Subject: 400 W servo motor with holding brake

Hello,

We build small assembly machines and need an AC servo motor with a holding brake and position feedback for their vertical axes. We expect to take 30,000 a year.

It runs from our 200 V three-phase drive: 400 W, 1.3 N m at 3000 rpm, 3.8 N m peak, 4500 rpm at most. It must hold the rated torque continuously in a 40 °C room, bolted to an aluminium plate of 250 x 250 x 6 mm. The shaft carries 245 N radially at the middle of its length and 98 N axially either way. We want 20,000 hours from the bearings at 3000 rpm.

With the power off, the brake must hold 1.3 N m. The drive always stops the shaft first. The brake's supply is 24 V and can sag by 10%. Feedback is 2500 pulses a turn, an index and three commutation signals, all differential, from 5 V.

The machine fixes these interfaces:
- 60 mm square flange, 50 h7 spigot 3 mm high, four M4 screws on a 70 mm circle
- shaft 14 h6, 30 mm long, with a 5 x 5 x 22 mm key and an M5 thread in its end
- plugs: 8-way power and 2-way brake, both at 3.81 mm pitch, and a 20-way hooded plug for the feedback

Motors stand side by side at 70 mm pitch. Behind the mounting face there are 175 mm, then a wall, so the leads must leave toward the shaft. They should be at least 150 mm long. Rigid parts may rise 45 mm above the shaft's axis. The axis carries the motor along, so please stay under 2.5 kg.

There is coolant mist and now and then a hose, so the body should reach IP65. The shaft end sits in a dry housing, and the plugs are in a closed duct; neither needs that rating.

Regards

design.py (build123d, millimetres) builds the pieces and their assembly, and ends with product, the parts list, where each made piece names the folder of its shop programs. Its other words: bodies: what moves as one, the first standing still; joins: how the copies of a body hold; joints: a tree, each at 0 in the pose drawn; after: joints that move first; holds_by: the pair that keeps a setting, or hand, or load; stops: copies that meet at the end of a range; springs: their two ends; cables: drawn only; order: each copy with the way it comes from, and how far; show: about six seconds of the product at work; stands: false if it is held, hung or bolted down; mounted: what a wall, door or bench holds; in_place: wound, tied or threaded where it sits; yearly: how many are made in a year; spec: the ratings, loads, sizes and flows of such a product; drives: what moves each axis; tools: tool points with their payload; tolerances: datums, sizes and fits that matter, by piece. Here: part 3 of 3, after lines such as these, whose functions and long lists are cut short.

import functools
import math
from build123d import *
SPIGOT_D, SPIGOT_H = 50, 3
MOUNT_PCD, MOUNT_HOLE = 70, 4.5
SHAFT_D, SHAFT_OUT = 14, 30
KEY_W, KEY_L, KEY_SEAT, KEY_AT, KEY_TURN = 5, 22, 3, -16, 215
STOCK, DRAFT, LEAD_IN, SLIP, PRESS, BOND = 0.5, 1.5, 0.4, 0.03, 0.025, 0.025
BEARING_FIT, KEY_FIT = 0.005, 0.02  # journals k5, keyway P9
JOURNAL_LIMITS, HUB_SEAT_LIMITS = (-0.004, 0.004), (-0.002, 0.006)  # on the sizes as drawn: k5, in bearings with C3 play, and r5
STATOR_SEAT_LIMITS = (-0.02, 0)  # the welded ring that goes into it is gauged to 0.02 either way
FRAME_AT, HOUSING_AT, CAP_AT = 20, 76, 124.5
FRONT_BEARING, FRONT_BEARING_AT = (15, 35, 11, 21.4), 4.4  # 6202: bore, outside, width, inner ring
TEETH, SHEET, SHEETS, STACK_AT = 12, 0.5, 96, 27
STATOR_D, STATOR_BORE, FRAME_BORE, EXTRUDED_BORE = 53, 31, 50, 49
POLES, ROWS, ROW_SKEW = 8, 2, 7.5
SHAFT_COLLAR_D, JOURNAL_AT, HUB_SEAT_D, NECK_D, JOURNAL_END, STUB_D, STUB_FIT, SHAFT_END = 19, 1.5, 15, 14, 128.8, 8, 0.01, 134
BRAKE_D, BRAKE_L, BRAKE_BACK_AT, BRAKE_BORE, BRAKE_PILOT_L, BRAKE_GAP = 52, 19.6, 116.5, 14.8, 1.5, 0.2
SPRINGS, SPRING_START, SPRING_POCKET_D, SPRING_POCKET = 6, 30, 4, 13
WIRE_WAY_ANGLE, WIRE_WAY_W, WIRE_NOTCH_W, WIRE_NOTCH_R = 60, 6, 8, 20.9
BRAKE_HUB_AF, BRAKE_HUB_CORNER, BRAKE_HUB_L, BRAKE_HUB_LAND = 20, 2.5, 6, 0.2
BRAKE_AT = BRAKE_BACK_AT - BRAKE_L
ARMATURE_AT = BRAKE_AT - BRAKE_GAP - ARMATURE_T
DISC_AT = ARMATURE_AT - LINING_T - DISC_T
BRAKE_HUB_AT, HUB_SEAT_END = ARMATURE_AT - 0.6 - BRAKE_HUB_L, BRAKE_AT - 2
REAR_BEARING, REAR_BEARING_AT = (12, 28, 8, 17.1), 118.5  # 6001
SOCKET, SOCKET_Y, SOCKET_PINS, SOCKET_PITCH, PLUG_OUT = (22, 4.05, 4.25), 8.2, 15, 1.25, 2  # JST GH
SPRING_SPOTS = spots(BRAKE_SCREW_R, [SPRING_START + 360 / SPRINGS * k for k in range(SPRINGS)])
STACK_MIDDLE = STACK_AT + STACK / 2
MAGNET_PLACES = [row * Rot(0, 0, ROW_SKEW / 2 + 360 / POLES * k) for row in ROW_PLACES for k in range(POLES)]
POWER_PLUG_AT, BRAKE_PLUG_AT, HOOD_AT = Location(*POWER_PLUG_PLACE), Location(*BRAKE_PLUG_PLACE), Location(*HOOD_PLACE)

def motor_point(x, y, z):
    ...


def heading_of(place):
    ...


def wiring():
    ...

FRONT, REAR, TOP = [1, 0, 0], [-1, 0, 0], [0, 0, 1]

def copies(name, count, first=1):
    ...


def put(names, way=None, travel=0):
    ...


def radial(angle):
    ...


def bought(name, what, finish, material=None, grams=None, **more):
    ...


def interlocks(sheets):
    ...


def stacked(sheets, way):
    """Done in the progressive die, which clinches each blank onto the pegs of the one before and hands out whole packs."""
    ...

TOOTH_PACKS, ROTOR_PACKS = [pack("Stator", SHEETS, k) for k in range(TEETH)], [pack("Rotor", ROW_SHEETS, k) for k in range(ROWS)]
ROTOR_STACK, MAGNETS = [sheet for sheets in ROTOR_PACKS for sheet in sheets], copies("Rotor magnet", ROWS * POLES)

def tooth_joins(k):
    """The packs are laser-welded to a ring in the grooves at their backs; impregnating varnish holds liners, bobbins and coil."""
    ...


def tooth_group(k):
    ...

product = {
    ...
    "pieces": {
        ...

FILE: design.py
        **bought("Cap screw", "ISO4762 M2.5x16", "blackened steel"), **bought("Cap washer", "soft aluminium sealing washer 2.6 x 5 x 0.5", "aluminium", "aluminium", 0.02),
        **bought("Earth washer", "toothed lock washer DIN 6797 A 3.2", "zinc steel", "spring steel", 0.05), **bought("Bearing shim", "shim ring DIN 988 25 x 35 x 0.2", "steel", "steel", 0.74),
        **bought("Power potting", "two-part epoxy potting resin", "black plastic", "epoxy", 0.15), **bought("Signal potting", "two-part epoxy potting resin", "black plastic", "epoxy", 0.15),
        **bought("Outlet screw", "ISO7045 M2x6", "blackened steel"), **bought("Base screw", "ISO7045 M2.5x6", "zinc steel"),
        **bought("Plate screw", "ISO7380 M2.5x16", "zinc steel"), **bought("Brake screw", "ISO4762 M2.5x20", "blackened steel"),
        **bought("Earth screw", "ISO7045 M3x5", "zinc steel"), **bought("Hub screw", "ISO4762 M3x8", "zinc steel"), **bought("Board screw", "TAPPING 2.2x6.5", "zinc steel"),
        **bought("Earth terminal", "bare crimp ring terminal M3, 0.5 mm2", "tin", "copper", 0.4),
        **bought("Code disc", "chrome-on-glass code disc 26 x 11.6 x 1 for iC-PT26 H, 1250 lines, index and UVW tracks for 8 poles", "clear", "glass", 1.1),
        **bought("Emitter", "blue encoder LED 460 nm with collimating lens, 3 V 20 mA, -40 to 125 C", "#c8b070 plastic", "plastic", 0.3),
        **bought("Detector", "six-channel phased-array opto encoder IC, iC-PT26 H series, 5 V: differential photodiodes, amplifiers, comparators with hysteresis, "
                             "x2 interpolation and LED control; 400 kHz, -40 to 120 C", "black plastic", "plastic", 0.06),
        **bought("Board socket", "JST GH socket SM15B-GHS-TB, 15 ways, 105 C", "#e8dcc0 plastic", "PA6", 0.6),
        **bought("Board plug", "JST GH latching crimp plug GHR-15V-S, 15 ways, 105 C", "white plastic", "PA6", 0.3),
        **bought("Power sleeve", "watertight polyurethane-coated braided sleeve 8 mm, class F, with heat-shrink end", "#1b1b1b fabric", "fabric", 6),
        **bought("Signal sleeve", "watertight polyurethane-coated braided sleeve 7 mm, screened, class F, with heat-shrink end", "#1b1b1b fabric", "fabric", 5),
        **bought("Power plug", "crimp plug, 8 ways at 3.81, 250 V 12 A, with latch levers", "black plastic", "PBT-GF30 V0", 8),
        **bought("Brake plug", "crimp plug, 2 ways at 3.81, 250 V 12 A", "black plastic", "PBT-GF30 V0", 2),
        **bought("Encoder plug", "hooded signal plug, 20 ways", "#62676d plastic", "ABS", 22),
        **bought("Plug latch", "hooded signal plug, 20 ways", "chrome", "stainless steel 304", 0.8),
        **bought("Plug screw", "hooded signal plug, 20 ways", "chrome", "steel", 0.15),
    },
    "bodies": {
        "housing": ["Flange-1"],
        "rotor": ["Shaft-1", "Key-1", *ROTOR_STACK, *MAGNETS, *copies("Rotor band", ROWS), *copies("Balance plate", 2), "Front bearing inner-1", "Rear bearing inner-1",
                  "Shaft circlip-1", "Brake hub-1", "Disc hub-1", "Code disc-1", "Hub screw-1"],
        "armature": ["Armature-1"],
        "brake disc": ["Brake disc-1", *copies("Lining", 2)],
    },
    "joins": [
        *(join for k in range(TEETH) for join in tooth_joins(k)),
        [TOOTH_PACKS[0][-1], "Frame-1", "press"],
        *(join for sheets in ROTOR_PACKS for join in interlocks(sheets)), *([part, "Shaft-1", "glue"] for part in [*ROTOR_STACK, *copies("Balance plate", 2)]),
        # Each magnet is bonded mainly to the pack under it (195 mm2), between its ribs
        *([name, f"Rotor band-{k // POLES + 1}", "glue"] for k, name in enumerate(MAGNETS)),
        *([name, f"Balance plate-{k // POLES + 1}", "glue"] for k, name in enumerate(MAGNETS)),
        ["Key-1", "Shaft-1", "press"], ["Front bearing inner-1", "Shaft-1", "press"], ["Rear bearing inner-1", "Shaft-1", "press"], ["Brake hub-1", "Shaft-1", "press"],
        ["Lining-1", "Brake disc-1", "glue"], ["Lining-2", "Brake disc-1", "glue"], ["Brake coil-1", "Brake bobbin-1", "glue"], ["Brake bobbin-1", "Magnet body-1", "glue"],
        ["Code disc-1", "Disc hub-1", "glue"],  # centred on its track within 0.005 under a camera, index to the lug, before the elastic glue is cured
        ["Lead guard-1", "Magnet body-1", "glue"], ["Emitter-1", "Encoder base-1", "glue"],
        ["Detector-1", "Encoder board-1", "solder"], ["Board socket-1", "Encoder board-1", "solder"],
        ["Power potting-1", "Power sleeve-1", "glue"], ["Signal potting-1", "Signal sleeve-1", "glue"],
        ["Board plug-1", "Board socket-1", "press"],  # its latch lets go under a finger
        ["Power sleeve-1", "Power grommet-1", "press"], ["Signal sleeve-1", "Signal grommet-1", "press"],  # the covers' screws squeeze the grommets onto the leads
        ["Signal sleeve-1", "Encoder plug-1", "crimp"],  # held by the hood's own screw clamp
        # All screws but the earth screw are set with medium threadlocker, which is not listed
    ],
    "joints": [
        {"name": "shaft", "type": "hinge", "on": "housing", "moves": "rotor", "at": list(motor_point(0, 0, 0)), "axis": FRONT, "after": {"brake": BRAKE_GAP, "disc float": BRAKE_GAP / 2}},
        {"name": "brake", "type": "slide", "on": "housing", "moves": "armature", "at": list(motor_point(0, 0, ARMATURE_AT)), "axis": REAR, "range": [0, BRAKE_GAP]},  # opened by the coil, shut by the springs
        {"name": "disc float", "type": "slide", "on": "rotor", "moves": "brake disc", "at": list(motor_point(0, 0, DISC_AT)), "axis": REAR, "range": [0, BRAKE_GAP], "after": {"brake": BRAKE_GAP},
         "holds_by": ["Lining-1", "Fixed plate-1"]},  # clamped there while the brake is shut, and floating while it is open
    ],
    "stops": [
        {"joint": "brake", "at": 0, "between": ["Armature-1", "Lining-2"]}, {"joint": "brake", "at": BRAKE_GAP, "between": ["Armature-1", "Magnet body-1"]},
        {"joint": "disc float", "at": 0, "between": ["Lining-1", "Fixed plate-1"]}, {"joint": "disc float", "at": BRAKE_GAP, "between": ["Lining-2", "Armature-1"]},
    ],
    "springs": [{"copy": f"Brake spring-{k + 1}", "from": ["housing", list(motor_point(*p, BRAKE_AT + SPRING_POCKET))], "to": ["armature", list(motor_point(*p, BRAKE_AT - BRAKE_GAP))]} for k, p in enumerate(SPRING_SPOTS)],
    "drives": [
        {"joint": "shaft", "by": ["Stator coil-1", "Rotor magnet-1"], "rated": 1.3, "peak": 3.8, "speed": 27000, "brake": True},  # 3000 rpm rated, 4500 at most
    ],
    "stands": False,
    "mounted": ["Flange-1"],  # bolted to its machine by four M4 screws
    "tools": [{"on": "Shaft-1", "at": list(motor_point(0, 0, -SHAFT_OUT / 2)), "payload_kg": 25}],
    # The drive stands in a cabinet of its own, with the fuses, the overload trip and the brake's relay and varistor; on a stop it cuts the phases and the 24 V.
    # Phases: 200 V class, 2.6 A rated, 8.3 A peak: power plug, red, white and black 0.5 mm2, phase board, twelve coils in a star.
    # Earth: power plug, green 0.5 mm2, ring terminal on the floor of the brake housing.
    # Brake: 24 V, 0.36 A: brake plug, two yellow 0.3 mm2, brake coil.
    # Encoder: 5 V, 0.2 A: encoder plug, seven pairs and a drain wire, board plug, encoder board; two wires on to the emitter.
    "cables": wiring(),
    "order": [
        *(tooth_group(k) for k in range(TEETH)),
        {"group": "core", "steps": [put("@tooth 1"), *(put(f"@tooth {k + 1}", REAR, 65) for k in range(1, TEETH))]},
        {"group": "stator", "steps": [put("Frame-1"), put("@core", FRONT, 65), put("Phase board-1", REAR, 10), put("Middle seal-1", REAR, 10)]},
        *({"group": f"pack {k + 1}", "steps": stacked(sheets, way)} for k, (sheets, way) in enumerate(zip(ROTOR_PACKS, (REAR, FRONT)))),

        {"group": "rotor", "steps": [
            put("Shaft-1"), *(put(part, REAR, 115) for part in ("Balance plate-1", "@pack 1", "@pack 2", "Balance plate-2")),
            *(put(name, [round(v, 4) for v in heading_of(place)], 10) for name, place in zip(MAGNETS, MAGNET_PLACES)),
            *({"put": [band], "in_place": "wound"} for band in copies("Rotor band", ROWS)), put("Brake hub-1", REAR, 50),
            put("Circlip-1", FRONT, 50), put("Bearing shim-1", FRONT, 50), put(["Front bearing outer-1", "Front bearing inner-1"], FRONT, 50), put("Shaft circlip-1", FRONT, 40)]},
        {"group": "spool", "steps": [put("Brake bobbin-1"), {"put": ["Brake coil-1"], "in_place": "wound"}]},
        {"group": "friction disc", "steps": [put("Brake disc-1"), put("Lining-1", FRONT, 5), put("Lining-2", REAR, 5)]},
        {"group": "brake", "steps": [  # a mandrel centres the disc until the springs clamp it
            put("Magnet body-1"), put("@spool", FRONT, 20), put("Lead guard-1", radial(WIRE_WAY_ANGLE), 8), put(copies("Brake spring", SPRINGS), FRONT, 15), put(copies("Spacer", 3), FRONT, 10),
            put("Armature-1", FRONT, 10), put("@friction disc", FRONT, 10), put("Fixed plate-1", FRONT, 10), put(copies("Plate screw", 3), FRONT, 20)]},
        {"group": "front end", "steps": [put("Flange-1"), put("End seal-1", REAR, 10)]},
        {"group": "rear end", "steps": [
            put("Brake housing-1"), put("Earth terminal-1", FRONT, 55), put("Earth washer-1", FRONT, 55), put("Earth screw-1", FRONT, 60), put("Wave washer-1", FRONT, 55),
            put("End seal-2", REAR, 10)]},
        {"group": "optics", "steps": [put("Encoder base-1"), put("Emitter-1", REAR, 12)]},
        {"group": "code wheel", "steps": [put("Disc hub-1"), put("Code disc-1", REAR, 5)]},
        {"group": "reader", "steps": [put("Encoder board-1"), put("Board socket-1", REAR, 5), put("Detector-1", FRONT, 5)]},
        # The motor is built on its rotor: the flange slides over the front bearing, and angled pliers set the circlip behind it
        put("@rotor"), put("@front end", FRONT, 60), put("@stator", REAR, 120),
        # The brake is slid onto the hub by hand in plain view, turning the shaft until the square enters; only then is the rear bearing pressed on,
        # by its inner ring, with the shaft's nose on the anvil and the flange hanging free, so that no ball takes the force
        put("@brake", REAR, 50), put(["Rear bearing outer-1", "Rear bearing inner-1"], REAR, 20),
        put("@rear end", REAR, 65), put(copies("Tie screw", 4), FRONT, 90), put(copies("Brake screw", 3), REAR, 25),
        put("@optics", REAR, 12), put(copies("Base screw", 3), REAR, 15), put("@code wheel", REAR, 15), put("Hub screw-1", REAR, 15),
        put("@reader", REAR, 10), put(copies("Board screw", 3), REAR, 10), {"put": ["Board plug-1"], "path": [[0, 0, 0.9 - SOCKET[1]], [-15, 0, 0]]},
        put("Encoder cap-1", REAR, 25), put(copies("Cap washer", 3), REAR, 15), put(copies("Cap screw", 3), REAR, 35),
        # The wires are led out through the wells as the housings close, and get their plugs last
        put(["Power grommet-1", "Signal grommet-1"], TOP, 15), {"put": ["Signal sleeve-1", "Power sleeve-1"], "in_place": "threaded"},
        {"put": ["Signal potting-1", "Power potting-1"], "in_place": "poured"},
        put(["Power outlet-1", "Signal outlet-1"], TOP, 15), put(copies("Outlet screw", 4), TOP, 15),
        put("Brake plug-1", TOP, 20), put("Power plug-1", TOP, 20), put(["Encoder plug-1", *copies("Plug latch", 2), *copies("Plug screw", 2)], heading_of(HOOD_AT), 10),
        put("Key-1", radial(KEY_TURN), 8),
    ],
    "show": [
        {"move": {"brake": BRAKE_GAP}, "seconds": 0.3}, {"move": {"disc float": BRAKE_GAP / 2}, "seconds": 0.2},
        {"move": {"shaft": 180}, "seconds": 1}, {"move": {"shaft": 90}, "seconds": 0.7}, {"move": {"shaft": 1080}, "seconds": 2}, {"move": {"shaft": 0}, "seconds": 1.8},
        {"move": {"disc float": 0}, "seconds": 0.2}, {"move": {"brake": 0}, "seconds": 0.3},
    ],
    "tolerances": {
        "Shaft": {"features": [
            {"at": [0, 0, KEY_AT], "d": SHAFT_D, "size": "h6"},
            {"at": [0, 0, FRONT_BEARING_AT + FRONT_BEARING[2] / 2], "d": FRONT_BEARING[0] + BEARING_FIT, "size": list(JOURNAL_LIMITS)},
            {"at": [0, 0, BRAKE_HUB_AT + BRAKE_HUB_L / 2], "d": HUB_SEAT_D + PRESS, "size": list(HUB_SEAT_LIMITS)},
            {"at": [0, 0, REAR_BEARING_AT + REAR_BEARING[2] / 2], "d": REAR_BEARING[0] + BEARING_FIT, "size": list(JOURNAL_LIMITS)}]},
        "Flange": {"features": [{"at": [0, 0, -SPIGOT_H / 2], "d": SPIGOT_D, "size": "h7"}]},
        "Frame": {"features": [{"at": [0, 0, STACK_MIDDLE - FRAME_AT], "d": STATOR_D, "size": list(STATOR_SEAT_LIMITS)}]},
    },
    "spec": {
        "grams": 2000, "volts": 200, "watts": 400,  # the volts come from the drive, not from the mains, and the watts are those at the shaft
        "mates": [["Flange-1", f"PCD {MOUNT_PCD}"]],
        "loads": [{"on": "Shaft-1", "newtons": 245, "way": [0, 0, -1], "at": list(motor_point(0, 0, -SHAFT_OUT / 2))}, {"on": "Shaft-1", "newtons": 98, "way": REAR}, {"joint": "shaft", "newton_metres": 3.8}],
    },
}
